**Kick-off: guided pneumatic thruster slide**

We sell automation units from a catalogue to machine builders. They keep asking for a long-stroke air slide that pushes, feeds or lifts work between two end positions without a separate guide. Plan for 500 a year.

**What it must do**
- Stroke 228.6 mm (9 inch), at up to 500 mm/s.
- Carry 10 kg at the tool face, in any attitude.
- Run on filtered air at 3 to 7 bar from a 5/2 valve. Give at least 500 N each way at 5.5 bar before friction, and still lift the payload at 3 bar.
- Droop no more than 0.5 mm at the tool face, level and fully out, with the payload on.
- Stop itself at both ends without metal striking metal, and with nothing for the customer to set.

**What it must fit**
- 650 x 225 x 60 mm over everything, fittings included, at any point of the stroke. Mass under 11 kg.
- Machine: four 3/8 inch bolts on 76.2 x 80 mm, with 5/16-18 accessory threads in the same two rows. The mounting surface ends at the slide's front face.
- Tools: 3/8-16 threads on 76.2 x 31.75 mm with two 5/16 inch dowels 76.2 mm apart, and 10-32 threads on 38.1 x 15.9 mm with two 3/16 inch dowels 38.1 mm apart.
- Air: 6 mm tube, with no hose moving during the stroke.

**Surroundings and service**
Indoor machines, with dust and chips about. The air seals must be replaceable with the slide still bolted down.

**Our shop**
We are a machine shop with a small assembly bench. We cut parallel threads only, and one fitter builds each unit by hand.

---

**Sag sets the shafts**

The hardest case for the guide is level and fully out, with 10 kg hanging on the tool face. I want two round shafts fixed to a tool plate and sliding through a body. A single shaft would need a key against turning, and the tool patterns are wide enough for an off-centre load to work on that key.

The front bushings' centres lie 23 mm behind the body's front face. The tool face travels out to 271 mm ahead of it, so the overhang is 294 mm. With the bushing centres 157 mm apart and two 25.4 mm shafts (20,400 mm4 each), the payload bends them by 100 N x 294² x (294 + 157) / (3 x 205,000 x 40,800) = 0.16 mm. The 0.08 mm of bushing play tilts the shafts over the 195 mm between the outer bushing ends and adds 0.04 + 0.08 x 275 / 195 = 0.15 mm. The carriage's own weight adds about 0.03 mm. The total is about 0.34 mm against 0.5 mm. With 3/4 inch shafts the payload's bending alone grows 3.2 times to 0.49 mm, and the play takes it over the limit.

The front pair of bushings carries 100 x 451 / 157 = 287 N from the payload and about 70 N from the carriage. That is 180 N each on 25.4 x 38.1 mm, or 0.19 MPa. Ball bushings are not needed at that pressure and are less happy with chips, so I buy flanged PTFE-lined composite bushings and put a wiper outside each. The shafts are hardened shafting, 533.4 mm long. At full stroke they still stand 59 mm behind the body.

**Finding room for a 229 mm stroke**

Lifting at 3 bar and 500 N each way at 5.5 bar set the bore. Carriage and payload weigh 15.5 kg, or 152 N, and I allow up to 100 N for friction. A 32 mm bore with a 14 mm rod pulls 0.3 x (804 - 154) = 195 N, which is too little. A 40 mm bore pulls 330 N. At 5.5 bar it pushes 691 N and pulls 606 N.

The cylinder could lie on top of the body, but a 44 mm barrel on a 50.8 mm body is 95 mm high. It has to lie between the shafts. If its nose is screwed into the rear of the body's 122 mm centre web, the length from the extended tool face to the rear fitting is 693 mm. I sink it 110 mm into the web, down to a 12 mm front wall, and the same length becomes 583 mm. The price is a skin of only 2.9 mm above and below the 45 mm seat. Behind the web the body is notched 54.8 mm wide, so the deep bore stays at 110 mm.

The body holds about 1,070 cm3 of metal: 2.9 kg in 6061-T6, against 8.4 kg in steel, which would break the mass limit. At 500 a year we use some 100 m of profile, enough for an extrusion die. The die gives the bolt channels and the relief over and under the shafts, and along its length only the lands and pads need facing. The guide bores are reamed through in line, because four bushings must share two axes.

**Air past a guide bore**

Both hoses must stay still, so both ports are on fixed parts. The extend port is in the rear cap. The return air has to reach the front of a cylinder buried in the web, so it enters the body's left side, passes under the left guide bore and fills a ring room round the front head. Four cross holes take it inside. The way is 4.5 mm and then 4 mm across, with a 1.2 mm wall below the guide bore. At 500 mm/s the air in the 4 mm part moves at 1,103 x 0.5 / 12.6 = 44 m/s, which is no throttle. We cannot cut taper pipe threads, so the ports are G1/8 with sealing washers.

**Stopping 15.5 kg**

At 0.5 m/s the carriage and payload bring ½ x 15.5 x 0.5² = 1.94 J. Rubber that gives 1 mm would peak near 3.9 kN, about 25 g. External shock absorbers need room, and the adjustable ones need setting. I use a fixed air cushion at each end. Over the last 11 mm or so a spear enters a floating seal and shuts the exhaust, and the trapped air leaves through a 0.8 mm hole. The front spear is on the piston. The rear one is on the cap and enters a pocket in the piston, so it adds no length. The piston then lands on a nitrile bumper standing 4 mm proud.

I estimate cushion peaks up to 17 bar in the worst corner of the range, so the barrel and the seals that shut the cushions are rated for that. The barrel is 304 tube, 44 by 40 mm. Its thinnest pressurised wall is 0.8 mm, round the end O-rings: 1.7 x 42.4 / (2 x 0.8) = 45 MPa, low for 304.

**A rod that only pushes and pulls**

A rod bolted rigidly to the plate would fight the shafts over any misalignment. The plate therefore has a 5 mm web that floats between two acetal rings on a steel coupler, with 0.3 mm of end play and about half a millimetre sideways. At 7 bar the push is 879 N on 171 mm2 of ring, or 5 MPa; braking brings an estimated 1.1 kN, or 6 MPa. The 14 mm rod, of 303, buckles only near 13 kN, even with no side support from the plate.

The plate is milled from 6061 bar and slit last. Two 3/8-16 screws close each slit on its shaft, and an 8 mm spring pin crosses plate and shaft. Front head, rear cap, piston, rod, rod bushing and coupler are lathe work from bar. Bumpers are die-cut, and thrust rings and labels laser-cut. Seals, O-rings, guide ring, guide bushings, wipers, pins, screws, washers and fittings are bought. There is no wiring.

**Building it and getting back in**

The fitter locks the piston to the rod for good, dresses both heads, and screws them into the barrel at 40 N m. Bushings and wipers go into the body, then the cylinder goes in from the notch, its nose tightened to 30 N m with a pin spanner on the cap. The coupler and one ring go on the rod, and the pinned carriage slides in. The clamps are tightened with the carriage retracted. Then the second ring, the washer and the coupler's screw go in through the tool face, while a thin 12 mm wrench, passed up a slot in the plate's underside, holds the rod. Fittings and labels come last.

For new seals, the tool and that screw come off and the cylinder unscrews to the rear. The nose has the lower torque, so it should let go before the barrel joints.

**Check against the brief**

- Stroke: met, 228.6 mm between bumpers.
- Speed of 500 mm/s: the air ways allow it; to be tested with the orifices in.
- Payload of 10 kg in any attitude: met on the guides, 0.19 MPa x 0.5 m/s = 0.095 MPa m/s against the 0.35 or so that handbooks give filled PTFE running dry, and on lifting force.
- Force at 5.5 bar: met, 606 N on the weaker way.
- Lifting at 3 bar: met by calculation, 330 N against 152 N of weight and the 100 N allowed for friction; the friction is to be tested.
- Droop: met by calculation, 0.34 mm with new bushings and the payload's centre at the tool face. The bushings must be changed before their play grows from 0.08 to 0.16 mm, which uses up the limit.
- Stops: nothing to set on the slide, but throttles in the machine's air lines must hold the speed to 500 mm/s; soft landing over the whole pressure range to be tested. Those throttles are a setting, so this is a miss: a fixed orifice in each port must take their place, its bore to be found by test, perhaps at some cost in speed at 3 bar. It has to let the carriage reach 500 mm/s, and still keep a payload sinking at 7 bar from passing that speed.
- Size: met, 583 mm long at full stroke, 202.5 mm wide over the side fitting, 50.8 mm high.
- Mass: met, estimated at 9.5 kg.
- Machine, tool and air interfaces: hole patterns, threads and tube size met. A 3/8 inch cap screw's head, 14.3 mm across, would bear only on its edge in a 16 mm countersink, so the body has flat 16 mm seats, 1 mm deep. With the 9 mm channel they also sink the 9.5 mm head.
- Dust and chips: a wiper at each end of both guide bores, but none on the piston rod. The front head must get one before release, and it isn't in the model yet; life to be tested.
- Seal change in place: met, with 216 mm free behind the rear cap, so that the rod's end clears the body.
- Volume and shop: 500 a year suits the die and bar work; all threads are parallel.

Some weak spots stay open. The 4 mm gap behind the plate closes on fingers, and from full stroke on a whole hand, so the machine must guard it; the 100 mm that ISO 13854 asks for a hand would make the slide 679 mm long. The shaft ends, which run out to 288 mm behind the body, need guarding too. An upright slide sinks when the air is dumped, and the cushions need air on the exhaust side, so restarts need a soft-start valve. Against the sinking, the machine must hold an upright carriage with a lock that closes when the air fails. A check valve won't do: in mid-stroke its trapped air would throw the carriage upward into an emptied cushion. A blocked exhaust with the load hanging reaches 7 x 1.14 + 1.4 = 9.4 bar, close to the fittings' 10. The worst cushion peak uses the whole 17 bar rating, and is only an estimate: it must be worked out with the orifices and then measured, and unless it comes out lower, the cushion must be lengthened or its seals rated higher. The notch leaves two fins 1.2 mm thick beside the channels, and the body takes five milling set-ups. More load or speed will need external shock absorbers.

The manual must demand the guards, the lock and the soft-start valve, and we must ask the machine builders whether they will fit them; no answer is in yet. The model below doesn't have the orifices or the rod's wiper yet, and I won't release the slide without them.

design.py (build123d, millimetres) builds the pieces and their assembly, and ends with product, the parts list, where each made piece names the folder of its shop programs. Its other words: bodies: what moves as one, the first standing still; joins: how the copies of a body hold; joints: a tree, each at 0 in the pose drawn; flexible: thin and springy; stops: copies that meet at the end of a range; order: each copy with the way it comes from, and how far; show: about six seconds of the product at work; stands: false if it is held, hung or bolted down; mounted: what a wall, door or bench holds; carries: the load of its use; yearly: how many are made in a year; spec: the ratings, loads, sizes and flows of such a product; drives: what moves each axis; tools: tool points with their payload; tolerances: datums, sizes and fits that matter, by piece.

FILE: design.py
"""Twin-shaft pneumatic thruster slide, size 25, 9 inch stroke. The shafts lie along y, and the body's front face is y = 0."""

import math
from collections import namedtuple

from build123d import *

INCH = 25.4
BREAK, LEAD = 0.3, 0.5  # edge break and lead-in chamfer
PLAY, PRESS = 0.05, 0.05  # running and press fits, on the diameter

Thread = namedtuple("Thread", "d pitch drill")
UNC_3_8 = Thread(3 / 8 * INCH, INCH / 16, 8)
UNC_5_16 = Thread(5 / 16 * INCH, INCH / 18, 6.6)
UNF_10 = Thread(0.19 * INCH, INCH / 32, 4.1)
G_1_8 = Thread(9.728, INCH / 28, 8.8)  # ISO 228 ports with sealing washers in place of taper pipe threads
M8, M10_FINE, M26_FINE, M42_FINE = Thread(8, 1.25, 6.8), Thread(10, 1, 9), Thread(26, 1.5, 24.5), Thread(42, 1, 41)

# Axis and guide
STROKE = 9 * INCH
GAP = 4  # plate to body, retracted; a pinch point that the machine must guard
SHAFT_D, SHAFT_L, SHAFT_PITCH, SHAFT_CHAMFER = INCH, 21 * INCH, 5.25 * INCH, 0.8
BUSH_D, BUSH_L, BUSH_FLANGE_D, BUSH_FLANGE = 1.25 * INCH, 1.5 * INCH, 1.5 * INCH, INCH / 8  # a stock flanged size
BUSH_PLAY = 0.08  # left on the shaft after pressing
BUSH_BORE = SHAFT_D + BUSH_PLAY + PRESS  # it closes by the press
WIPER_D, WIPER_L = 25 / 16 * INCH, 4

# Body
BODY_W, BODY_L, BODY_H, BODY_CHAMFER = 7.5 * INCH, 8 * INCH, 2 * INCH, 2
CHANNEL_IN, CHANNEL_OUT, CHANNEL_DEPTH = 28.6, 48, 9
LAND_IN, LOBE_STEP, ROOT_R = 78.5, 3, 0.8
UNDER_STEP, UNDER_CHAMFER = 1.5, 1
WEB_L, NOTCH_W = 122, 54.8
ROW_PITCH = 3 * INCH
BOLT_D, BOLT_SEAT_D, BOLT_SEAT, BOLT_PITCH = 10.3, 16, 1, 80  # for 3/8 inch cap screws, whose heads sit flat
BODY_TAP_ENDS, BODY_TAP_SINK = (9, 24), 9.4
BODY_TAP_DEPTH, BODY_DRILL_DEPTH = 16, 20
END_TAP_PITCH, END_TAP_Z, END_TAP_SINK = 36, 19, 6  # two 10-32 threads in the front face
END_TAP_DEPTH, END_DRILL_DEPTH = 7.5, 10

# Tool plate
PLATE_T, PLATE_H, PLATE_BREAK = 1.5 * INCH, BODY_H - 2, 0.4
SLIT = 1
CLAMP_SPAN, CLAMP_PITCH = 173, 0.75 * INCH
CLAMP_CLEAR, CLAMP_BORE, CLAMP_BORE_DEPTH = 10, 15, 10
CLAMP_HEAD, CLAMP_KEY, CLAMP_L = 9 / 16 * INCH, 5 / 16 * INCH, 1.25 * INCH
PIN_D, PIN_L, PIN_WALL, PIN_SLOT = 8, 45, 0.75, 1.5  # ISO 13337
ToolPattern = namedtuple("ToolPattern", "across high thread depth drilled dowel dowel_depth")
TOOL_PATTERNS = (
    ToolPattern(ROW_PITCH, 1.25 * INCH, UNC_3_8, 19, 24, 5 / 16 * INCH, 12),
    ToolPattern(1.5 * INCH, 0.625 * INCH, UNF_10, 10, 13, 3 / 16 * INCH, 8),
)
OPENING_D = 22.2
RECESS_D, RECESS_DEPTH, PLATE_WEB, PLATE_WEB_HOLE = 27, 13, 5, 13.5
WRENCH_SLOT_W, WRENCH_SLOT_DEPTH = 32, 7.5  # takes the head of a 12 mm open wrench

# Floating coupler: a flanged sleeve that its screw draws against the rod's end
FLOAT = 0.3
THRUST_D, THRUST_BORE, THRUST_T = 20, 12.6, 1
COUPLER_D, COUPLER_FLANGE, COUPLER_SOCKET, COUPLER_NECK_D, COUPLER_BORE = 25, 5, 1.5, 12, 8.4
COUPLER_NECK = PLATE_WEB + 2 * THRUST_T + FLOAT
COUPLER_SCREW_L = 25
WASHER_D, WASHER_BORE, WASHER_T = 21, 8.4, 4  # DIN 7349

# Cylinder: single-stage, double-acting, round-bodied, and screwed into the body by its nose
BORE, BARREL_D, ROD_SIZE = 40, 44, 14
ROD_D = ROD_SIZE - PLAY
SEAT_D, FRONT_WALL = 45, 12  # the seat fits the head's collar, and clears the barrel's drawn skin
LIP = 1.2  # metal beside a groove
CORD, GLAND_W, GLAND_DEPTH = 1.5, 2.1, 1.2  # all O-rings are static, and squeezed by a fifth

# Both heads screw into the barrel up to their shoulders, with an O-ring in the thread's relief
SPIGOT, SPIGOT_RELIEF, SPIGOT_ROOT = 9, 2.5, 40
SPIGOT_SEAT_D = SPIGOT_ROOT + 2 * GLAND_DEPTH
BARREL_THREAD_L, BARREL_RUN_OUT, BARREL_LEAD = SPIGOT, 1, 1.5
MOUTH_D, MOUTH_L = 43.2, 0.7  # a lead-in of 30 degrees, wider than the O-ring on its spigot

# Air cushions: near each end a spear enters a seal and shuts the exhaust. The trapped air brakes the carriage and leaves
# by a bleed hole. The front spear is on the piston; the rear one is on the cap, hollow, and enters the piston
FRONT_SPEAR_D, REAR_SPEAR_D, SPEAR_L = 18, 12, 20
SPEAR_LEAD, SPEAR_ROOM = 1, 2  # the tip's lead-in, and the way for the air round a spear, on the diameter
REAR_SPEAR_BORE, REAR_SPEAR_FOOT = 6, 16
CUSHION_GROOVE_W, CUSHION_GROOVE_DEPTH, CUSHION_FLOAT = 4.8, 3, 0.5  # incoming air lifts the seal off its heel and passes round it
BLEED_D, BLEED_L = 0.8, 3
FRONT_BLEED_X, REAR_BLEED_Z = 15, -3  # into a cross hole of the head, and through the wall of the cap's spear

# Bumpers of 90 Shore A, on which the piston lands and rests once the cushion has braked it
BUMPER_D, BUMPER_BORE, BUMPER_T, BUMPER_PROUD, BUMPER_ROOM = 37, 21, 5, 4, 0.5
BUMPER_GAP = 8  # glued in line with the bleed hole; lets air reach the whole face of the piston at rest
BUMPER_SEAT_D, BUMPER_SEAT = BUMPER_D + BUMPER_ROOM, BUMPER_T - BUMPER_PROUD

# Front head. Return air comes from the body's side port into the ring room round its waist
NOSE_D, NOSE_L, NOSE_RELIEF = 24, 6, 3
NOSE_SEAT_D = NOSE_D + 2 * GLAND_DEPTH
WAIST_D, WAIST_L, COLLAR_D, COLLAR_L = 36, 5, SEAT_D - 2 * PLAY, 5
ROD_BUSH_D, ROD_BUSH_L, ROD_CLEAR = 18, 12, 14.5
ROD_BUSH_BORE = ROD_D + PLAY + PRESS  # it closes by the press
ROD_SEAL_D, ROD_SEAL_W = 20, 4
AIR_HOLE, AIR_HOLES, AIR_ROOM_D = 3, 4, FRONT_SPEAR_D + SPEAR_ROOM

# Piston and rod
PISTON_L, PISTON_D, PISTON_LIP, PISTON_SOCKET = 20, 39.4, 2, 3
POCKET_D, POCKET_DEPTH = REAR_SPEAR_D + SPEAR_ROOM, 18  # takes the rear spear
CUP_ROOT, CUP_W, CUP_ROOM, CUP_FLARE = 32, 3.5, 0.3, 0.25
GUIDE_W, GUIDE_T, GUIDE_ROOM, GUIDE_SLIT = 5.6, 1.5, 0.1, 2  # PTFE guide ring, which keeps the piston off the bore
GUIDE_ROOT, GUIDE_GROOVE = BORE - GUIDE_ROOM - 2 * GUIDE_T, GUIDE_W + GUIDE_ROOM
SPANNER_D, SPANNER_DEPTH, SPANNER_PITCH = 4, 4, 24  # one pin spanner turns piston and rear cap
STUD_L, STUD_ROOT, STUD_RELIEF, STUD_R = 16, 8.6, 3, 0.5
ROD_FLATS, ROD_FLATS_L, ROD_TAP, ROD_DRILL = 12, 6.5, 13, 17

# Rear cap and ports
CAP_RIM, CAP_CHAMFER = 4, 1.5
PORT_TAP, PORT_DRILL = 6.5, 8.5
SIDE_PORT_Z, AIR_WAY_Z = -17.2, -19.3  # from the axis: the air way passes under the left guide bore
AIR_STEP_D, AIR_STEP_L, AIR_WAY_D, AIR_WAY_L = 4.5, 52, 4, 91
FITTING_D, FITTING_L, FITTING_THREAD_L, FITTING_KEY, HOSE_D = 13, 11, 6, 4, 6
PORT_WASHER_BORE, PORT_WASHER_T = 10, 1

# Labels: width, depth, corner radius, and x of the middle
LABEL_T = 0.1
SERIAL_LABEL, SERIAL_LABEL_X = (2 * INCH, 27.5, 3), -32.5
MAKER_LABEL, MAKER_LABEL_X = (58, 27.5, 2), 30.5
BARREL_LABEL_L, BARREL_LABEL_ARC, BARREL_LABEL_Y = 18, 100, WEB_L + 1

# Places, retracted
AXIS_Z = BODY_H / 2
TOOL_FACE_Y = -GAP - PLATE_T
PLATE_MID_Y = -GAP - PLATE_T / 2
COUPLER_Y = -GAP - RECESS_DEPTH + THRUST_T
WASHER_Y = COUPLER_Y - COUPLER_NECK - WASHER_T
ROD_Y = COUPLER_Y + COUPLER_FLANGE - COUPLER_SOCKET
ROD_SEAL_Y = ROD_BUSH_L - NOSE_L + LIP
AIR_ROOM_Y = ROD_SEAL_Y + ROD_SEAL_W + LIP
AIR_Y = FRONT_WALL + WAIST_L / 2
COLLAR_Y = FRONT_WALL + WAIST_L
HEAD_GLAND_Y = COLLAR_Y + (COLLAR_L - GLAND_W) / 2
BARREL_Y = COLLAR_Y + COLLAR_L
HEAD_END = BARREL_Y + SPIGOT
HEAD_FLOOR = HEAD_END - BUMPER_SEAT
FRONT_BLEED_Y = AIR_Y + AIR_HOLE / 2 + BLEED_L
PISTON_Y = HEAD_END + BUMPER_PROUD + STROKE
CAP_Y = PISTON_Y + PISTON_L + BUMPER_PROUD
CAP_L = SPIGOT + CAP_RIM
CAP_TIP = BUMPER_SEAT - SPEAR_L
ROD_L = PISTON_Y - SPEAR_L + PISTON_SOCKET - ROD_Y
BARREL_L = CAP_Y + SPIGOT - BARREL_Y
CUPS_AT = (PISTON_LIP, PISTON_L - PISTON_LIP - CUP_W)
GUIDE_AT = (PISTON_L - GUIDE_GROOVE) / 2
HEAD_CUSHION_AT, PISTON_CUSHION_AT = (face - LIP - CUSHION_GROOVE_W for face in (HEAD_FLOOR, PISTON_L))

ON_BASE = (Align.CENTER, Align.CENTER, Align.MIN)


def pair(pitch, middle=0):
    return [middle - pitch / 2, middle + pitch / 2]


def grid(xs, ys):
    return [(x, y) for x in xs for y in ys]


SHAFTS = grid(pair(SHAFT_PITCH), [0])
BOLTS = grid(pair(ROW_PITCH), pair(BOLT_PITCH, BODY_L / 2))
BODY_TAPS = grid(pair(ROW_PITCH), sorted([*BODY_TAP_ENDS, *(BODY_L - y for y in BODY_TAP_ENDS)]))
END_TAPS = grid(pair(END_TAP_PITCH), [END_TAP_Z])
SPANNER_HOLES = grid(pair(SPANNER_PITCH), [0])
CLAMPS = grid(pair(CLAMP_SPAN), pair(CLAMP_PITCH, -PLATE_T / 2))
PINS = grid(pair(SHAFT_PITCH), [-PLATE_T / 2])


def facing_rear(y):
    return Plane((0, y, 0), (1, 0, 0), (0, 1, 0))


def half_section(points):
    """The sketch of a round piece, from (diameter, z) corners."""
    with BuildSketch(Plane.XZ) as sketch:
        with BuildLine():
            Polyline([(d / 2, z) for d, z in points], close=True)
        make_face()
    return sketch.sketch


def ring_section(inner, outer, start, width):
    return half_section([(inner, start), (outer, start), (outer, start + width), (inner, start + width)])


def socket(d, face, floor):
    """Corners of a shallow seat, from its chamfered mouth to the edge of its floor."""
    return [(d + 2 * BREAK, face), (d, face + math.copysign(BREAK, floor - face)), (d, floor)]


def to_axis(corners):
    return half_section([(0, corners[0][1]), *corners, (0, corners[-1][1])])


def stud(thread, root, tip, shoulder):
    """Corners of a threaded end, from its tip, chamfered to the root, to its shoulder."""
    return [(root, tip), (thread.d, tip + math.copysign((thread.d - root) / 2, shoulder - tip)), (thread.d, shoulder)]


def spear(d, tip, shoulder):
    """Corners of a cushion spear, from its tapered tip to its shoulder."""
    return [(d - 2 * SPEAR_LEAD, tip), (d, tip + 2 * SPEAR_LEAD), (d, shoulder)]


def body_section(stock=0):
    """The extrusion across the shafts; stock stands on the lands and pads that are faced."""
    side, top = BODY_W / 2, BODY_H / 2
    lobe, floor, land, edge = top - LOBE_STEP, top - CHANNEL_DEPTH, top + stock, side - BODY_CHAMFER - stock
    upper = [(CHANNEL_IN, land), (CHANNEL_IN, floor), (CHANNEL_OUT, floor), (CHANNEL_OUT, lobe), (LAND_IN, lobe), (LAND_IN, land), (edge, land)]
    under, foot = top - UNDER_STEP, side - UNDER_CHAMFER - stock
    flank = [(side, top - BODY_CHAMFER), (side, UNDER_CHAMFER - top)]
    lower = [(foot, -land), (LAND_IN, -land), (LAND_IN, -under), (CHANNEL_OUT, -under), (CHANNEL_OUT, -land)]
    right = upper + flank + lower
    with BuildSketch() as sketch:
        Polygon(*right[::-1], *[(-x, z) for x, z in right], align=None)
        fillet(sketch.vertices().filter_by_position(Axis.Y, -under, lobe), ROOT_R)
    return sketch.sketch


def make_body():
    with BuildPart() as body:
        extrude(Plane.XZ * body_section(), BODY_L, dir=(0, 1, 0))
        with Locations((0, WEB_L, 0)):
            Box(NOTCH_W, BODY_L, BODY_H, align=(Align.CENTER, Align.MIN, Align.CENTER), mode=Mode.SUBTRACT)
        # Mounting holes in the channels: clearance for 3/8 bolts, and 5/16-18 UNC
        with Locations(Plane.XY.offset(BODY_H / 2 - CHANNEL_DEPTH)):
            with Locations(*BOLTS):
                CounterBoreHole(BOLT_D / 2, BOLT_SEAT_D / 2, BOLT_SEAT, BODY_H)
            with Locations(*BODY_TAPS):
                CounterSinkHole(UNC_5_16.d / 2, BODY_TAP_SINK / 2, BODY_TAP_DEPTH, 90)
                Hole(UNC_5_16.drill / 2, BODY_DRILL_DEPTH)
        with Locations(Plane.XZ), Locations(*END_TAPS):
            CounterSinkHole(UNF_10.d / 2, END_TAP_SINK / 2, END_TAP_DEPTH, 90)
            Hole(UNF_10.drill / 2, END_DRILL_DEPTH)
        # Guide bores, H7 and reamed through in line, with a seat for bushing flange and wiper at each end
        with Locations(Plane.XZ), Locations(*SHAFTS):
            Hole(BUSH_D / 2, BODY_L)
        for end in (Plane.XZ, facing_rear(BODY_L)):
            with Locations(end), Locations(*SHAFTS):
                CounterSinkHole(WIPER_D / 2, WIPER_D / 2 + LEAD, WIPER_L + BUSH_FLANGE, 90)
            with Locations(end.offset(-WIPER_L - BUSH_FLANGE)), Locations(*SHAFTS):
                CounterSinkHole(BUSH_D / 2, BUSH_D / 2 + LEAD, BUSH_FLANGE, 90)
        # Cylinder seat, with the nose's seal bore and M26 x 1.5 thread in its floor
        with Locations(facing_rear(WEB_L)):
            CounterSinkHole(SEAT_D / 2, SEAT_D / 2 + LEAD, WEB_L - FRONT_WALL, 60)
        with Locations(facing_rear(FRONT_WALL)):
            CounterSinkHole(NOSE_SEAT_D / 2, NOSE_SEAT_D / 2 + LEAD, NOSE_RELIEF, 90)
        with Locations(Plane.XZ):
            CounterSinkHole(M26_FINE.d / 2, M26_FINE.d / 2 + BREAK, FRONT_WALL, 90)
        # Return port, G1/8, and its stepped air way to the seat
        with Locations(Plane((-BODY_W / 2, AIR_Y, 0), (0, 0, 1), (-1, 0, 0))):
            with Locations((SIDE_PORT_Z, 0)):
                CounterSinkHole(G_1_8.d / 2, G_1_8.d / 2 + BREAK, PORT_TAP, 90)
                Hole(G_1_8.drill / 2, PORT_DRILL)
            with Locations((AIR_WAY_Z, 0)):
                Hole(AIR_STEP_D / 2, AIR_STEP_L)
                Hole(AIR_WAY_D / 2, AIR_WAY_L)
    return body.part


def make_tool_plate():
    rear, front, top = facing_rear(0), Plane.XZ.offset(PLATE_T), Plane.XY.offset(PLATE_H / 2)
    with BuildPart() as plate:
        Box(BODY_W, PLATE_T, PLATE_H, align=(Align.CENTER, Align.MAX, Align.CENTER))
        chamfer(plate.edges(), PLATE_BREAK)
        # H7 bores for the h6 shafts
        for face in (rear, front):
            with Locations(face), Locations(*SHAFTS):
                CounterSinkHole(SHAFT_D / 2, SHAFT_D / 2 + PLATE_BREAK, PLATE_T, 90)
        # A slot from the underside lets the wrench onto the rod's flats
        for width, depth, taper in ((WRENCH_SLOT_W, WRENCH_SLOT_DEPTH, 0), (WRENCH_SLOT_W + 2 * PLATE_BREAK, PLATE_BREAK, 45)):
            with BuildSketch(Plane.XZ):
                SlotCenterPoint((0, -PLATE_H / 2), (0, 0), width)
            extrude(amount=depth, taper=taper, mode=Mode.SUBTRACT)
        # The web that floats on the coupler
        with Locations(rear):
            CounterBoreHole(PLATE_WEB_HOLE / 2, RECESS_D / 2, RECESS_DEPTH, PLATE_T)
        chamfer(plate.edges(Select.LAST).filter_by(GeomType.CIRCLE).sort_by(Axis.Y)[-1], LEAD)
        # Tool face: central opening, 3/8-16 UNC and 10-32 UNF threads, and H7 dowel holes
        with Locations(front):
            CounterSinkHole(OPENING_D / 2, OPENING_D / 2 + BREAK, PLATE_T - RECESS_DEPTH - PLATE_WEB, 90)
            for holes in TOOL_PATTERNS:
                with GridLocations(holes.across, holes.high, 2, 2):
                    CounterSinkHole(holes.thread.d / 2, holes.thread.d / 2 + BREAK, holes.depth, 90)
                    Hole(holes.thread.drill / 2, holes.drilled)
                with GridLocations(holes.across, 0, 2, 1):
                    CounterSinkHole(holes.dowel / 2, holes.dowel / 2 + BREAK, holes.dowel_depth, 90)
        # Slit clamps, and a pin through each shaft
        with Locations(top):
            with Locations(*CLAMPS):
                CounterBoreHole(CLAMP_CLEAR / 2, CLAMP_BORE / 2, CLAMP_BORE_DEPTH, PLATE_H / 2)
                Hole(UNC_3_8.d / 2, PLATE_H)
            with Locations(*PINS):
                CounterSinkHole(PIN_D / 2, PIN_D / 2 + LEAD, PLATE_H, 90)
        with GridLocations(BODY_W, 0, 2, 1):
            Box(BODY_W - SHAFT_PITCH, 2 * PLATE_T, SLIT, mode=Mode.SUBTRACT)
    return plate.part


def make_guide_shaft():
    with BuildPart() as shaft:
        Cylinder(SHAFT_D / 2, SHAFT_L, align=ON_BASE)
        chamfer(shaft.edges().filter_by(GeomType.CIRCLE), SHAFT_CHAMFER)
        with Locations(Location((0, 0, PLATE_T / 2), (90, 0, 0))):
            Hole(PIN_D / 2, SHAFT_D)
    return shaft.part


# One end of the barrel inside, as (diameter, depth): the O-ring's seat, and the cone that leads the U-cups into the bore
BARREL_MOUTH = [(MOUTH_D, 0), (SPIGOT_SEAT_D, MOUTH_L), (SPIGOT_SEAT_D, SPIGOT_RELIEF)]
BARREL_CONE = [(M42_FINE.drill, BARREL_THREAD_L + BARREL_RUN_OUT), (BORE, BARREL_THREAD_L + BARREL_RUN_OUT + BARREL_LEAD)]


def make_barrel():
    thread = [(M42_FINE.d, SPIGOT_RELIEF), (M42_FINE.d, BARREL_THREAD_L), (M42_FINE.drill, BARREL_THREAD_L)]
    end = [(BARREL_D, 0), *BARREL_MOUTH, *thread, *BARREL_CONE]
    with BuildPart() as barrel:
        revolve(half_section(end + [(d, BARREL_L - z) for d, z in end[::-1]]), Axis.Z)
    return barrel.part


HEAD_FRONT = [(NOSE_D - 2 * LEAD, -NOSE_L), (NOSE_D, LEAD - NOSE_L), *stud(M26_FINE, NOSE_D, -2 * LEAD, FRONT_WALL), (WAIST_D, FRONT_WALL),
              (WAIST_D, COLLAR_Y), (COLLAR_D - 2 * BREAK, COLLAR_Y), (COLLAR_D, COLLAR_Y + BREAK)]
HEAD_SPIGOT = stud(M42_FINE, SPIGOT_ROOT, HEAD_END, BARREL_Y)
HEAD_SEAT = socket(BUMPER_SEAT_D, HEAD_END, HEAD_FLOOR)
HEAD_CUSHION_GROOVE = (FRONT_SPEAR_D + 2 * CUSHION_GROOVE_DEPTH, HEAD_CUSHION_AT, CUSHION_GROOVE_W)
# Thread reliefs and the collar's gland, each with an O-ring: root, start, width
HEAD_GROOVES = [(NOSE_D, FRONT_WALL - NOSE_RELIEF, NOSE_RELIEF), (SEAT_D - 2 * GLAND_DEPTH, HEAD_GLAND_Y, GLAND_W), (SPIGOT_ROOT, BARREL_Y, SPIGOT_RELIEF)]


def make_front_head():
    with BuildPart() as head:
        revolve(half_section([(ROD_CLEAR, -NOSE_L), *HEAD_FRONT, (COLLAR_D, BARREL_Y), *HEAD_SPIGOT[::-1], (ROD_CLEAR, HEAD_END)]), Axis.Z)
        for root, start, width in HEAD_GROOVES:
            revolve(ring_section(root, SEAT_D, start, width), Axis.Z, mode=Mode.SUBTRACT)
        with Locations(Plane.YX.offset(NOSE_L)):
            CounterSinkHole(ROD_BUSH_D / 2, ROD_BUSH_D / 2 + LEAD, ROD_BUSH_L, 90)
        revolve(ring_section(0, ROD_SEAL_D, ROD_SEAL_Y, ROD_SEAL_W), Axis.Z, mode=Mode.SUBTRACT)
        revolve(to_axis(HEAD_SEAT), Axis.Z, mode=Mode.SUBTRACT)
        with Locations((0, 0, HEAD_END)):
            Hole(AIR_ROOM_D / 2, HEAD_END - AIR_ROOM_Y)
        # Cross holes lead the return air in behind the rod seal; pins in them hold the head while the barrel is screwed on
        with PolarLocations(WAIST_D / 2, AIR_HOLES), Locations(Location((0, 0, AIR_Y), (0, 90, 0))):
            Hole(AIR_HOLE / 2, WAIST_D / 2)
        # The cushion seal's groove, and the stepped bleed hole that leads past it
        revolve(ring_section(0, *HEAD_CUSHION_GROOVE), Axis.Z, mode=Mode.SUBTRACT)
        with Locations((FRONT_BLEED_X, 0, HEAD_FLOOR)):
            CounterBoreHole(BLEED_D / 2, AIR_HOLE / 2, HEAD_FLOOR - FRONT_BLEED_Y, HEAD_FLOOR - AIR_Y)
        with Locations((FRONT_BLEED_X, 0, FRONT_BLEED_Y)):
            CounterSinkHole(BLEED_D / 2, AIR_HOLE / 2, BLEED_L, 118)
    return head.part


CAP_SPIGOT = stud(M42_FINE, SPIGOT_ROOT, 0, SPIGOT)
CAP_SPEAR = spear(REAR_SPEAR_D, CAP_TIP, 0)


def make_rear_cap():
    rim = [(BARREL_D, SPIGOT), (BARREL_D, CAP_L - CAP_CHAMFER), (BARREL_D - 2 * CAP_CHAMFER, CAP_L)]
    with BuildPart() as cap:
        revolve(to_axis(CAP_SPEAR + CAP_SPIGOT + rim), Axis.Z)
        revolve(ring_section(SPIGOT_ROOT, SEAT_D, SPIGOT - SPIGOT_RELIEF, SPIGOT_RELIEF), Axis.Z, mode=Mode.SUBTRACT)
        revolve(ring_section(REAR_SPEAR_FOOT, BUMPER_SEAT_D, 0, BUMPER_SEAT), Axis.Z, mode=Mode.SUBTRACT)
        # Extend port, G1/8, on a free face, its way through the spear, and holes for the pin spanner
        with Locations((0, 0, CAP_L)):
            CounterSinkHole(G_1_8.d / 2, G_1_8.d / 2 + BREAK, PORT_TAP, 90)
            CounterBoreHole(REAR_SPEAR_BORE / 2, G_1_8.drill / 2, PORT_DRILL, CAP_L - CAP_TIP)
            with Locations(*SPANNER_HOLES):
                Hole(SPANNER_D / 2, SPANNER_DEPTH)
        # The bleed hole, short of where the cushion seal comes to rest
        with Locations(Location((REAR_SPEAR_D / 2, 0, REAR_BLEED_Z), (0, 90, 0))):
            Hole(BLEED_D / 2, REAR_SPEAR_D / 2)
    return cap.part


PISTON_SPEAR = spear(FRONT_SPEAR_D, -SPEAR_L, 0)
PISTON_POCKET = socket(POCKET_D, PISTON_L, PISTON_L - POCKET_DEPTH)
PISTON_CUSHION_GROOVE = (REAR_SPEAR_D + 2 * CUSHION_GROOVE_DEPTH, PISTON_CUSHION_AT, CUSHION_GROOVE_W)


def make_piston():
    with BuildPart() as piston:
        Cylinder(PISTON_D / 2, PISTON_L, align=ON_BASE)
        chamfer(piston.edges().filter_by(GeomType.CIRCLE), BREAK)
        for start in CUPS_AT:
            revolve(ring_section(CUP_ROOT, BORE, start, CUP_W), Axis.Z, mode=Mode.SUBTRACT)
        revolve(ring_section(GUIDE_ROOT, BORE, GUIDE_AT, GUIDE_GROOVE), Axis.Z, mode=Mode.SUBTRACT)
        # The front cushion's spear, and the pocket and seal groove of the rear one
        revolve(to_axis(PISTON_SPEAR), Axis.Z)
        revolve(to_axis(PISTON_POCKET), Axis.Z, mode=Mode.SUBTRACT)
        revolve(ring_section(0, *PISTON_CUSHION_GROOVE), Axis.Z, mode=Mode.SUBTRACT)
        # The socket centres the rod, and its floor takes the rod's shoulder
        with Locations(Plane.YX.offset(SPEAR_L)):
            CounterSinkHole(ROD_SIZE / 2, ROD_SIZE / 2 + BREAK, PISTON_SOCKET, 90)
            Hole(M10_FINE.d / 2, SPEAR_L + PISTON_L)
        with Locations((0, 0, PISTON_L)), Locations(*SPANNER_HOLES):
            Hole(SPANNER_D / 2, SPANNER_DEPTH)
    return piston.part


ROD_STUD = stud(M10_FINE, STUD_ROOT, ROD_L + STUD_L, ROD_L)


def make_piston_rod():
    with BuildPart() as rod:
        revolve(to_axis([(ROD_D - 2 * LEAD, 0), (ROD_D, 2 * LEAD), (ROD_D, ROD_L), *ROD_STUD[::-1]]), Axis.Z)
        # The stud's relief is solid and has round corners
        with BuildSketch(Plane.XZ):
            with Locations((STUD_ROOT / 2, ROD_L)):
                RectangleRounded(ROD_D, STUD_RELIEF, STUD_R, align=(Align.MIN, Align.MIN))
        revolve(axis=Axis.Z, mode=Mode.SUBTRACT)
        with Locations(Plane.YX):
            CounterSinkHole(M8.d / 2, M8.d / 2 + BREAK, ROD_TAP, 90)
            Hole(M8.drill / 2, ROD_DRILL)
        # Wrench flats, which hold the rod while the coupler's screw is turned
        with GridLocations(ROD_FLATS + ROD_D, 0, 2, 1):
            Box(ROD_D, ROD_D, ROD_FLATS_L, align=ON_BASE, mode=Mode.SUBTRACT)
    return rod.part


def sleeve(outer, bore, length, edge=0):
    with BuildPart() as part:
        Cylinder(outer / 2, length, align=ON_BASE)
        if edge:
            chamfer(part.edges().filter_by(GeomType.CIRCLE), edge)
        Hole(bore / 2, length)
    return part.part


def slit_sleeve(outer, bore, length, slit, edge=0):
    with BuildPart() as part:
        add(sleeve(outer, bore, length, edge))
        Box(outer, slit, length, align=(Align.MIN, Align.CENTER, Align.MIN), mode=Mode.SUBTRACT)
    return part.part


def make_rod_bushing():
    with BuildPart() as bush:
        add(sleeve(ROD_BUSH_D + PRESS, ROD_BUSH_BORE, ROD_BUSH_L))
        chamfer(bush.edges().filter_by(GeomType.CIRCLE), BREAK)
    return bush.part


COUPLER_FRONT = [(COUPLER_NECK_D - 2 * BREAK, -COUPLER_NECK), (COUPLER_NECK_D, BREAK - COUPLER_NECK), (COUPLER_NECK_D, 0), (COUPLER_D, 0)]
COUPLER_SEAT = socket(ROD_SIZE, COUPLER_FLANGE, COUPLER_FLANGE - COUPLER_SOCKET)


def make_coupler():
    with BuildPart() as coupler:
        revolve(half_section([(COUPLER_BORE, -COUPLER_NECK), *COUPLER_FRONT, (COUPLER_D, COUPLER_FLANGE), (COUPLER_BORE, COUPLER_FLANGE)]), Axis.Z)
        revolve(to_axis(COUPLER_SEAT), Axis.Z, mode=Mode.SUBTRACT)
    return coupler.part


def make_thrust_ring():
    return sleeve(THRUST_D, THRUST_BORE, THRUST_T)


def make_bumper():
    return slit_sleeve(BUMPER_D, BUMPER_BORE, BUMPER_T, BUMPER_GAP)


def flat_label(width, depth, radius):
    with BuildPart() as label:
        with BuildSketch():
            RectangleRounded(width, depth, radius)
        extrude(amount=LABEL_T)
    return label.part


def make_serial_label():
    return flat_label(*SERIAL_LABEL)


def make_maker_label():
    return flat_label(*MAKER_LABEL)


def make_barrel_label():
    with BuildPart() as label:
        revolve(ring_section(BARREL_D, BARREL_D + 2 * LABEL_T, 0, BARREL_LABEL_L), Axis.Z, BARREL_LABEL_ARC)
    return label.part


# Bought parts


def make_guide_bushing():
    with BuildPart() as bush:
        Cylinder((BUSH_D + PRESS) / 2, BUSH_L, align=ON_BASE)
        Cylinder(BUSH_FLANGE_D / 2, BUSH_FLANGE, align=ON_BASE)
        Hole(BUSH_BORE / 2, BUSH_L)
        chamfer(bush.edges().group_by(Axis.Z)[-1], LEAD)
    return bush.part


def make_wiper():
    lip, heel, outer = SHAFT_D - 2 * CUP_FLARE, SHAFT_D + 2, WIPER_D + 2 * PRESS
    with BuildPart() as wiper:
        revolve(half_section([(lip, 0), (lip + 1, 0), (heel + 2, WIPER_L / 2), (heel + 4, 0), (outer, 0), (outer, WIPER_L), (heel, WIPER_L), (lip, LEAD)]), Axis.Z)
    return wiper.part


def make_piston_guide_ring():
    return slit_sleeve(GUIDE_ROOT + 2 * GUIDE_T, GUIDE_ROOT, GUIDE_W, GUIDE_SLIT)


def u_cup(inner, outer, groove):
    """The heel stands on z = 0, and the lips are drawn free, flared into what they seal on."""
    high, flare, middle = groove - CUP_ROOM, 2 * CUP_FLARE, (inner + outer) / 2
    with BuildPart() as cup:
        revolve(half_section([(inner, 0), (outer, 0), (outer + flare, high - LEAD), (outer + flare, high), (inner - flare, high), (inner - flare, high - LEAD)]), Axis.Z)
        revolve(half_section([(middle - 1, high / 2), (middle + 1, high / 2), (middle + 2, high), (middle - 2, high)]), Axis.Z, mode=Mode.SUBTRACT)
    return cup.part


def make_piston_seal():
    return u_cup(CUP_ROOT, BORE, CUP_W)


def make_rod_seal():
    return u_cup(ROD_D, ROD_SEAL_D, ROD_SEAL_W)


def cushion_seal(d, notches=6, notch_w=3, notch_depth=1):
    """The flat heel stands on z = 0, the lip is drawn free, and the notches in the rim pass the incoming air."""
    high, outer, lip = CUSHION_GROOVE_W - CUSHION_FLOAT, d + 2 * (CUSHION_GROOVE_DEPTH - CUSHION_FLOAT), d - 2 * CUP_FLARE
    with BuildPart() as seal:
        rim = [(d + LEAD, 0), (outer, 0), (outer, high), (outer - 2, high)]
        revolve(half_section([*rim, (d + 2, high / 2), (lip + 1, high - LEAD), (lip, high - LEAD), (lip, high - 2 * LEAD)]), Axis.Z)
        with Locations((0, 0, high - notch_depth)), PolarLocations(outer / 2, notches):
            Box(notch_w, notch_w, notch_depth, align=ON_BASE, mode=Mode.SUBTRACT)
    return seal.part


def make_front_cushion_seal():
    return cushion_seal(FRONT_SPEAR_D)


def make_rear_cushion_seal():
    return cushion_seal(REAR_SPEAR_D)


O_RINGS = {"Nose O-ring": (NOSE_D, CORD), "Head O-ring": (42, CORD), "Barrel O-ring": (39, CORD)}  # bore and cord


def make_o_ring(name):
    bore, cord = O_RINGS[name]
    with BuildPart() as ring:
        Torus((bore + cord) / 2, cord / 2)
    return ring.part


def cap_screw(thread, length, head, key):
    with BuildPart() as screw:
        Cylinder(head / 2, thread.d, align=ON_BASE)
        Cylinder(thread.d / 2, length, align=(Align.CENTER, Align.CENTER, Align.MAX))
        rims = screw.edges().filter_by(GeomType.CIRCLE).sort_by(Axis.Z)
        chamfer([rims[0], rims[-1]], LEAD)
        with BuildSketch(Plane.XY.offset(thread.d)):
            RegularPolygon(key / 2, 6, major_radius=False)
        extrude(amount=-0.55 * thread.d, mode=Mode.SUBTRACT)
        revolve(half_section([(0, thread.d), (1.2 * key, thread.d), (0, thread.d - 0.6 * key)]), Axis.Z, mode=Mode.SUBTRACT)
    return screw.part


def make_clamp_screw():
    return cap_screw(UNC_3_8, CLAMP_L, CLAMP_HEAD, CLAMP_KEY)


def make_coupler_screw():
    return cap_screw(M8, COUPLER_SCREW_L, head=13, key=6)


def make_coupler_washer():
    return sleeve(WASHER_D, WASHER_BORE, WASHER_T)


def make_spring_pin():
    return slit_sleeve(PIN_D + PRESS, PIN_D - 2 * PIN_WALL, PIN_L, PIN_SLOT, LEAD)


def make_port_washer():
    return sleeve(FITTING_D, PORT_WASHER_BORE, PORT_WASHER_T)


def make_port_fitting(button=1.2):
    with BuildPart() as fitting:
        thread = [(0, -FITTING_THREAD_L), (G_1_8.d - 2 * LEAD, -FITTING_THREAD_L), (G_1_8.d, LEAD - FITTING_THREAD_L), (G_1_8.d, 0)]
        shell = [(FITTING_D, 0), (FITTING_D, FITTING_L - BREAK), (FITTING_D - 2 * BREAK, FITTING_L), (0, FITTING_L)]
        revolve(half_section(thread + shell), Axis.Z)
        with BuildSketch():
            RegularPolygon(FITTING_KEY / 2, 6, major_radius=False)
        extrude(amount=-FITTING_THREAD_L, mode=Mode.SUBTRACT)
        revolve(ring_section(HOSE_D + 2, FITTING_D, FITTING_L - 2 * button, button), Axis.Z, mode=Mode.SUBTRACT)
        with Locations((0, 0, FITTING_L)):
            CounterSinkHole(HOSE_D / 2, HOSE_D / 2 + LEAD, 2 * HOSE_D, 90)
    return fitting.part


def rearward(y, x=0, z=0, turn=0):
    """On the cylinder's axis or beside it, with the piece's z toward the rear."""
    return Location((x, y, AXIS_Z + z), (-90, 0, turn))


def forward(y, x=0, z=0):
    return Location((x, y, AXIS_Z + z), (90, 0, 0))


def at_ports(off):
    """So far out from the faces of the extend port and the return port."""
    return [rearward(CAP_Y + CAP_L + off), Location((-BODY_W / 2 - off, AIR_Y, AXIS_Z + SIDE_PORT_Z), (0, -90, 0))]

if __name__ == "__main__":
    plate_top = AXIS_Z + PLATE_H / 2
    shaft, bushing, wiper, pin = make_guide_shaft(), make_guide_bushing(), make_wiper(), make_spring_pin()
    clamp_screw, barrel_ring, port_washer = make_clamp_screw(), make_o_ring("Barrel O-ring"), make_port_washer()
    cup, bumper, thrust_ring, fitting = make_piston_seal(), make_bumper(), make_thrust_ring(), make_port_fitting()
    assembly = Compound(children=[
        Location((0, 0, AXIS_Z)) * make_body(),  # Body-1
        *[rearward(WIPER_L, x) * bushing for x, _ in SHAFTS],  # Guide bushing
        *[forward(BODY_L - WIPER_L, x) * bushing for x, _ in SHAFTS],  # Guide bushing
        *[rearward(0, x) * wiper for x, _ in SHAFTS],  # Wiper
        *[forward(BODY_L, x) * wiper for x, _ in SHAFTS],  # Wiper
        Location((0, -GAP, AXIS_Z)) * make_tool_plate(),  # Tool plate-1
        *[rearward(TOOL_FACE_Y, x) * shaft for x, _ in SHAFTS],  # Guide shaft
        *[Location((x, y - GAP, plate_top - CLAMP_BORE_DEPTH), (0, 0, 30)) * clamp_screw for x, y in CLAMPS],  # Clamp screw
        *[Location((x, y - GAP, plate_top - LEAD - PIN_L), (0, 0, 90)) * pin for x, y in PINS],  # Spring pin
        Location((SERIAL_LABEL_X, PLATE_MID_Y, plate_top)) * make_serial_label(),  # Serial label-1
        Location((MAKER_LABEL_X, PLATE_MID_Y, plate_top)) * make_maker_label(),  # Maker label-1
        rearward(0) * make_front_head(),  # Front head-1
        rearward(-NOSE_L) * make_rod_bushing(),  # Rod bushing-1
        rearward(ROD_SEAL_Y) * make_rod_seal(),  # Rod seal-1
        rearward(HEAD_CUSHION_AT + CUSHION_FLOAT) * make_front_cushion_seal(),  # Front cushion seal-1
        rearward(FRONT_WALL - NOSE_RELIEF / 2) * make_o_ring("Nose O-ring"),  # Nose O-ring-1
        rearward(HEAD_GLAND_Y + GLAND_W / 2) * make_o_ring("Head O-ring"),  # Head O-ring-1
        rearward(BARREL_Y) * make_barrel(),  # Barrel-1
        *[rearward(y) * barrel_ring for y in pair(BARREL_L - SPIGOT_RELIEF, BARREL_Y + BARREL_L / 2)],  # Barrel O-ring
        rearward(BARREL_LABEL_Y, turn=-90 - BARREL_LABEL_ARC / 2) * make_barrel_label(),  # Barrel label-1
        rearward(CAP_Y) * make_rear_cap(),  # Rear cap-1
        rearward(HEAD_FLOOR) * bumper,  # Bumper-1
        forward(CAP_Y + BUMPER_SEAT) * bumper,  # Bumper-2
        *[place * port_washer for place in at_ports(0)],  # Port washer
        *[place * fitting for place in at_ports(PORT_WASHER_T)],  # Port fitting
        rearward(ROD_Y) * make_piston_rod(),  # Piston rod-1
        rearward(PISTON_Y) * make_piston(),  # Piston-1
        forward(PISTON_Y + CUPS_AT[0] + CUP_W) * cup,  # Piston seal-1
        rearward(PISTON_Y + CUPS_AT[1]) * cup,  # Piston seal-2
        rearward(PISTON_Y + GUIDE_AT) * make_piston_guide_ring(),  # Piston guide ring-1
        rearward(PISTON_Y + PISTON_CUSHION_AT + CUSHION_FLOAT) * make_rear_cushion_seal(),  # Rear cushion seal-1
        rearward(COUPLER_Y) * make_coupler(),  # Coupler-1
        forward(COUPLER_Y) * thrust_ring,  # Thrust ring-1
        rearward(COUPLER_Y - COUPLER_NECK) * thrust_ring,  # Thrust ring-2
        rearward(WASHER_Y) * make_coupler_washer(),  # Coupler washer-1
        forward(WASHER_Y) * make_coupler_screw(),  # Coupler screw-1
    ])


def copies(name, *numbers):
    return [f"{name}-{n}" for n in numbers]


def put(names, way, travel):
    return {"put": names, "from": way, "travel": travel}


def threaded(thread, male, start, end):
    return {"male": male, "d": thread.d, "pitch": thread.pitch, "from": [0, 0, start], "to": [0, 0, end]}


def push(bar):
    return int(bar / 10 * math.pi / 4 * BORE**2)


def pull(bar):
    return int(bar / 10 * math.pi / 4 * (BORE**2 - ROD_SIZE**2))


FRONT, REAR, ABOVE, LEFT = [0, -1, 0], [0, 1, 0], [0, 0, 1], [-1, 0, 0]
RATED_BAR, MOST_BAR, PAYLOAD_KG = 5.5, 7, 10
CUSHION_BAR = 17  # what the barrel and the seals that shut a cushion are rated for
EXTEND_PORT, RETURN_PORT = (list(place.position) for place in at_ports(FITTING_L / 2))

# Supply: air at 3 to 7 bar from the machine's 5/2 valve to the two fittings. The slide has no electric part.
# At 5.5 bar it pushes with 691 N and pulls with 606 N over the whole stroke; at 3 bar it pulls with 330 N,
# twice the weight of carriage and payload. A meter-out throttle in each line sets the speed and holds back a
# descending load. A blocked exhaust reaches 8 bar, or 9.4 bar with the payload hanging on it.
product = {
    "name": "Twin-shaft pneumatic thruster slide",
    "yearly": 500,
    "pieces": {
        "Body": {"folder": "body", "material": "aluminium 6061-T6", "finish": "aluminium", "threads": [
            {"male": False, "d": M26_FINE.d, "pitch": M26_FINE.pitch, "from": [0, 0, 0], "to": [0, FRONT_WALL - NOSE_RELIEF, 0]}]},
        "Tool plate": {"folder": "tool_plate", "material": "aluminium 6061-T6", "finish": "aluminium"},
        "Guide shaft": {"folder": "guide_shaft", "material": "hardened shaft steel", "finish": "blackened steel"},
        "Serial label": {"folder": "serial_label", "material": "PET", "finish": "#8e9ab4 plastic"},
        "Maker label": {"folder": "maker_label", "material": "PET", "finish": "#b4bdd6 plastic"},
        "Barrel label": {"folder": "barrel_label", "material": "PET", "finish": "white plastic"},
        "Barrel": {"folder": "barrel", "material": "stainless steel 304", "finish": "stainless steel", "threads": [
            threaded(M42_FINE, False, SPIGOT_RELIEF, BARREL_THREAD_L), threaded(M42_FINE, False, BARREL_L - SPIGOT_RELIEF, BARREL_L - BARREL_THREAD_L)]},
        "Front head": {"folder": "front_head", "material": "aluminium 6061-T6", "finish": "aluminium", "threads": [
            threaded(M26_FINE, True, FRONT_WALL - NOSE_RELIEF, 0), threaded(M42_FINE, True, BARREL_Y + SPIGOT_RELIEF, HEAD_END)]},
        "Rear cap": {"folder": "rear_cap", "material": "aluminium 6061-T6", "finish": "black anodised aluminium", "threads": [
            threaded(M42_FINE, True, SPIGOT - SPIGOT_RELIEF, 0)]},
        "Piston": {"folder": "piston", "material": "aluminium 6061-T6", "finish": "aluminium", "threads": [
            threaded(M10_FINE, False, PISTON_SOCKET - SPEAR_L, PISTON_L - POCKET_DEPTH)]},
        "Piston rod": {"folder": "piston_rod", "material": "stainless steel 303", "finish": "stainless steel", "threads": [
            threaded(M10_FINE, True, ROD_L + STUD_RELIEF, ROD_L + STUD_L)]},
        "Rod bushing": {"folder": "rod_bushing", "material": "phosphor bronze", "finish": "bronze"},
        "Coupler": {"folder": "coupler", "material": "free-cutting steel 11SMnPb30", "finish": "blackened steel"},
        "Thrust ring": {"folder": "thrust_ring", "material": "acetal (POM)", "finish": "white plastic"},
        "Bumper": {"folder": "bumper", "material": "rubber NBR", "finish": "black rubber"},
        "Guide bushing": {"bought": "flanged PTFE-lined composite plain bushing 1 x 1 1/4 x 1 1/2 inch, flange 1 1/2 x 1/8", "material": "phenolic laminate", "finish": "#5a4a36 plastic", "grams": 20},
        # The wiper's steel case, which backs up the bushing's flange, is drawn as one with its lip
        "Wiper": {"bought": "cased polyurethane shaft wiper 1 x 1 9/16 inch", "material": "TPU", "finish": "black rubber", "grams": 5},
        "Rod seal": {"bought": "pneumatic U-cup rod seal NBR 14 x 20, 10 bar", "material": "rubber NBR", "finish": "black rubber", "grams": 0.7},
        "Piston seal": {"bought": f"pneumatic U-cup piston seal NBR 40 x 32, {CUSHION_BAR} bar", "material": "rubber NBR", "finish": "black rubber", "grams": 1},
        "Front cushion seal": {"bought": f"floating pneumatic cushion seal NBR 18 x 24, {CUSHION_BAR} bar", "material": "rubber NBR", "finish": "black rubber", "grams": 0.7},
        "Rear cushion seal": {"bought": f"floating pneumatic cushion seal NBR 12 x 18, {CUSHION_BAR} bar", "material": "rubber NBR", "finish": "black rubber", "grams": 0.5},
        "Piston guide ring": {"bought": "split guide ring of PTFE tape 5.6 x 1.5", "material": "PTFE", "finish": "#7a5a3a plastic", "grams": 2, "flexible": True},
        **{name: {"bought": f"ORING {bore}x{cord}", "material": "rubber NBR"} for name, (bore, cord) in O_RINGS.items()},
        "Clamp screw": {"bought": "socket head cap screw 3/8-16 x 1 1/4, ASME B18.3", "material": "alloy steel 42CrMo4", "finish": "blackened steel", "grams": 26, "threads": [
            {"male": True, "d": UNC_3_8.d, "pitch": UNC_3_8.pitch, "from": [0, 0, 0], "to": [0, 0, -CLAMP_L]}]},
        "Spring pin": {"bought": "slotted spring pin ISO 13337 8 x 45", "material": "spring steel", "finish": "blackened steel", "grams": 6},
        "Coupler screw": {"bought": f"ISO4762 M8x{COUPLER_SCREW_L}", "finish": "blackened steel"},
        "Coupler washer": {"bought": "heavy washer DIN 7349 8.4", "material": "mild steel S235", "finish": "blackened steel", "grams": 9},
        "Port washer": {"bought": "nylon sealing washer G1/8", "material": "PA6", "finish": "black plastic", "grams": 0.1},
        "Port fitting": {"bought": "round push-in fitting G1/8 for 6 mm tube, 10 bar", "material": "brass C360", "finish": "black nickel", "grams": 6, "threads": [
            {"male": True, "d": G_1_8.d, "pitch": G_1_8.pitch, "from": [0, 0, 0], "to": [0, 0, -FITTING_THREAD_L]}]},
    },
    "bodies": {
        "frame": ["Body-1"],
        # The plate floats on the coupler by 0.3 along and 0.5 across; both count as one body
        "carriage": ["Tool plate-1", *copies("Guide shaft", 1, 2), *copies("Clamp screw", 1, 2, 3, 4), *copies("Spring pin", 1, 2),
                     "Serial label-1", "Maker label-1", "Coupler-1", *copies("Thrust ring", 1, 2), "Coupler washer-1", "Coupler screw-1",
                     "Piston rod-1", "Piston-1", *copies("Piston seal", 1, 2), "Piston guide ring-1", "Rear cushion seal-1"],
    },
    "joins": [
        *[[name, "Body-1", "press"] for name in copies("Guide bushing", 1, 2, 3, 4) + copies("Wiper", 1, 2, 3, 4)],
        *[[name, "Tool plate-1", "clamp"] for name in copies("Guide shaft", 1, 2)],
        *[[f"Spring pin-{n}", held, "press"] for n in (1, 2) for held in ("Tool plate-1", f"Guide shaft-{n}")],
        ["Rod bushing-1", "Front head-1", "press"],
        ["Bumper-1", "Front head-1", "glue"], ["Bumper-2", "Rear cap-1", "glue"],
        # Permanent thread locker in the piston (12 N m). A removable one is used on the barrel's threads (40 N m),
        # the nose (30 N m) and the coupler's screw (16 N m), so that the cylinder comes out and opens for new seals
        ["Piston-1", "Piston rod-1", "glue"],
        ["Serial label-1", "Tool plate-1", "glue"], ["Maker label-1", "Tool plate-1", "glue"], ["Barrel label-1", "Barrel-1", "glue"],
    ],
    # Only its press fit keeps the rod bushing from riding out on the rod, so both are finished to IT7
    "tolerances": {
        "Front head": {"features": [{"at": [ROD_BUSH_D / 2, 0, ROD_BUSH_L / 2 - NOSE_L], "size": "H7", "ra": 0.8}]},
        "Rod bushing": {"features": [{"at": [(ROD_BUSH_D + PRESS) / 2, 0, ROD_BUSH_L / 2], "size": "h7", "ra": 0.8}]},
    },
    "joints": [{"name": "stroke", "type": "slide", "on": "frame", "moves": "carriage", "at": [0, 0, AXIS_Z], "axis": FRONT, "range": [0, STROKE]}],
    "stops": [
        {"joint": "stroke", "at": 0, "between": ["Piston-1", "Bumper-2"]},
        {"joint": "stroke", "at": STROKE, "between": ["Piston-1", "Bumper-1"]},
    ],
    # Rated and peak are those of the weaker way, the return
    "drives": [{"joint": "stroke", "by": ["Barrel-1", "Piston-1"], "rated": pull(RATED_BAR), "peak": pull(MOST_BAR), "speed": 500}],
    "tools": [{"on": "Tool plate-1", "at": [0, TOOL_FACE_Y, AXIS_Z], "payload_kg": PAYLOAD_KG}],
    "order": [
        {"group": "piston and rod", "steps": [
            {"put": ["Piston-1"]}, put(["Piston guide ring-1"], REAR, 20), put(["Piston seal-1"], FRONT, 30), put(["Piston seal-2"], REAR, 10),
            put(["Piston rod-1"], FRONT, 25), put(["Rear cushion seal-1"], REAR, 10)]},
        {"group": "front head", "steps": [
            {"put": ["Front head-1"]}, put(["Rod seal-1"], FRONT, 25), put(["Rod bushing-1"], FRONT, 20), put(["Bumper-1"], REAR, 10),
            put(["Front cushion seal-1"], REAR, 15), put(["Head O-ring-1"], FRONT, 30), put(["Nose O-ring-1"], FRONT, 20), put(["Barrel O-ring-1"], REAR, 15)]},
        {"group": "rear cap", "steps": [{"put": ["Rear cap-1"]}, put(["Barrel O-ring-2"], FRONT, 35), put(["Bumper-2"], FRONT, 30)]},
        {"group": "cylinder", "steps": [
            {"put": ["Barrel-1"]}, put(["@piston and rod"], REAR, 320), put(["@front head"], FRONT, 55), put(["@rear cap"], REAR, 40)]},
        {"group": "carriage", "steps": [
            {"put": ["Tool plate-1"]}, put(copies("Guide shaft", 1, 2), REAR, 45), put(copies("Spring pin", 1, 2), ABOVE, 55)]},
        {"put": ["Body-1"]},
        put(copies("Guide bushing", 1, 2), FRONT, 50), put(copies("Guide bushing", 3, 4), REAR, 50),
        put(copies("Wiper", 1, 2), FRONT, 10), put(copies("Wiper", 3, 4), REAR, 10),
        put(["@cylinder"], REAR, 215), put(["Coupler-1"], FRONT, 15), put(["Thrust ring-1"], FRONT, 15),
        put(["@carriage"], FRONT, 520), put(copies("Clamp screw", 1, 2, 3, 4), ABOVE, 50),
        put(["Thrust ring-2"], FRONT, 30), put(["Coupler washer-1"], FRONT, 30), put(["Coupler screw-1"], FRONT, 40),
        put(["Port washer-1"], REAR, 20), put(["Port fitting-1"], REAR, 20), put(["Port washer-2"], LEFT, 20), put(["Port fitting-2"], LEFT, 20),
        put(["Serial label-1", "Maker label-1", "Barrel label-1"], ABOVE, 20),
    ],
    "show": [
        {"move": {"stroke": STROKE}, "seconds": 2}, {"move": {"stroke": 0}, "seconds": 2},
        {"move": {"stroke": STROKE}, "seconds": 1}, {"move": {"stroke": 0}, "seconds": 1},
    ],
    "carries": [{"on": ["Tool plate-1"], "newtons": 10 * PAYLOAD_KG}],
    "stands": False,
    "mounted": ["Body-1"],
    "spec": {
        "size": [SHAFT_L, BODY_W + PORT_WASHER_T + FITTING_L, BODY_H],
        "grams": 9500,
        "mates": [["Rear cap-1", "G1/8"], ["Body-1", "G1/8"], ["Tool plate-1", "3/8-16"], ["Body-1", "5/16-18"]],
        "work": [{"drive": "stroke", "by": "fluid", "out": "stroke", "travel": STROKE, "newtons": 10 * PAYLOAD_KG, "rated": pull(RATED_BAR)}],
        "flows": [
            {"of": "air", "bar": MOST_BAR, "in": EXTEND_PORT, "out": [0, CAP_Y - BUMPER_PROUD / 2, AXIS_Z + (BUMPER_D + BORE) / 4]},
            {"of": "air", "bar": MOST_BAR, "in": RETURN_PORT, "out": [0, PISTON_Y / 2, AXIS_Z + (ROD_D + BORE) / 4]},
        ],
        "loads": [{"in": "Barrel-1", "bar": CUSHION_BAR},
                  {"on": "Tool plate-1", "newtons": push(MOST_BAR), "way": REAR, "at": [0, TOOL_FACE_Y, AXIS_Z]}],
    },
}
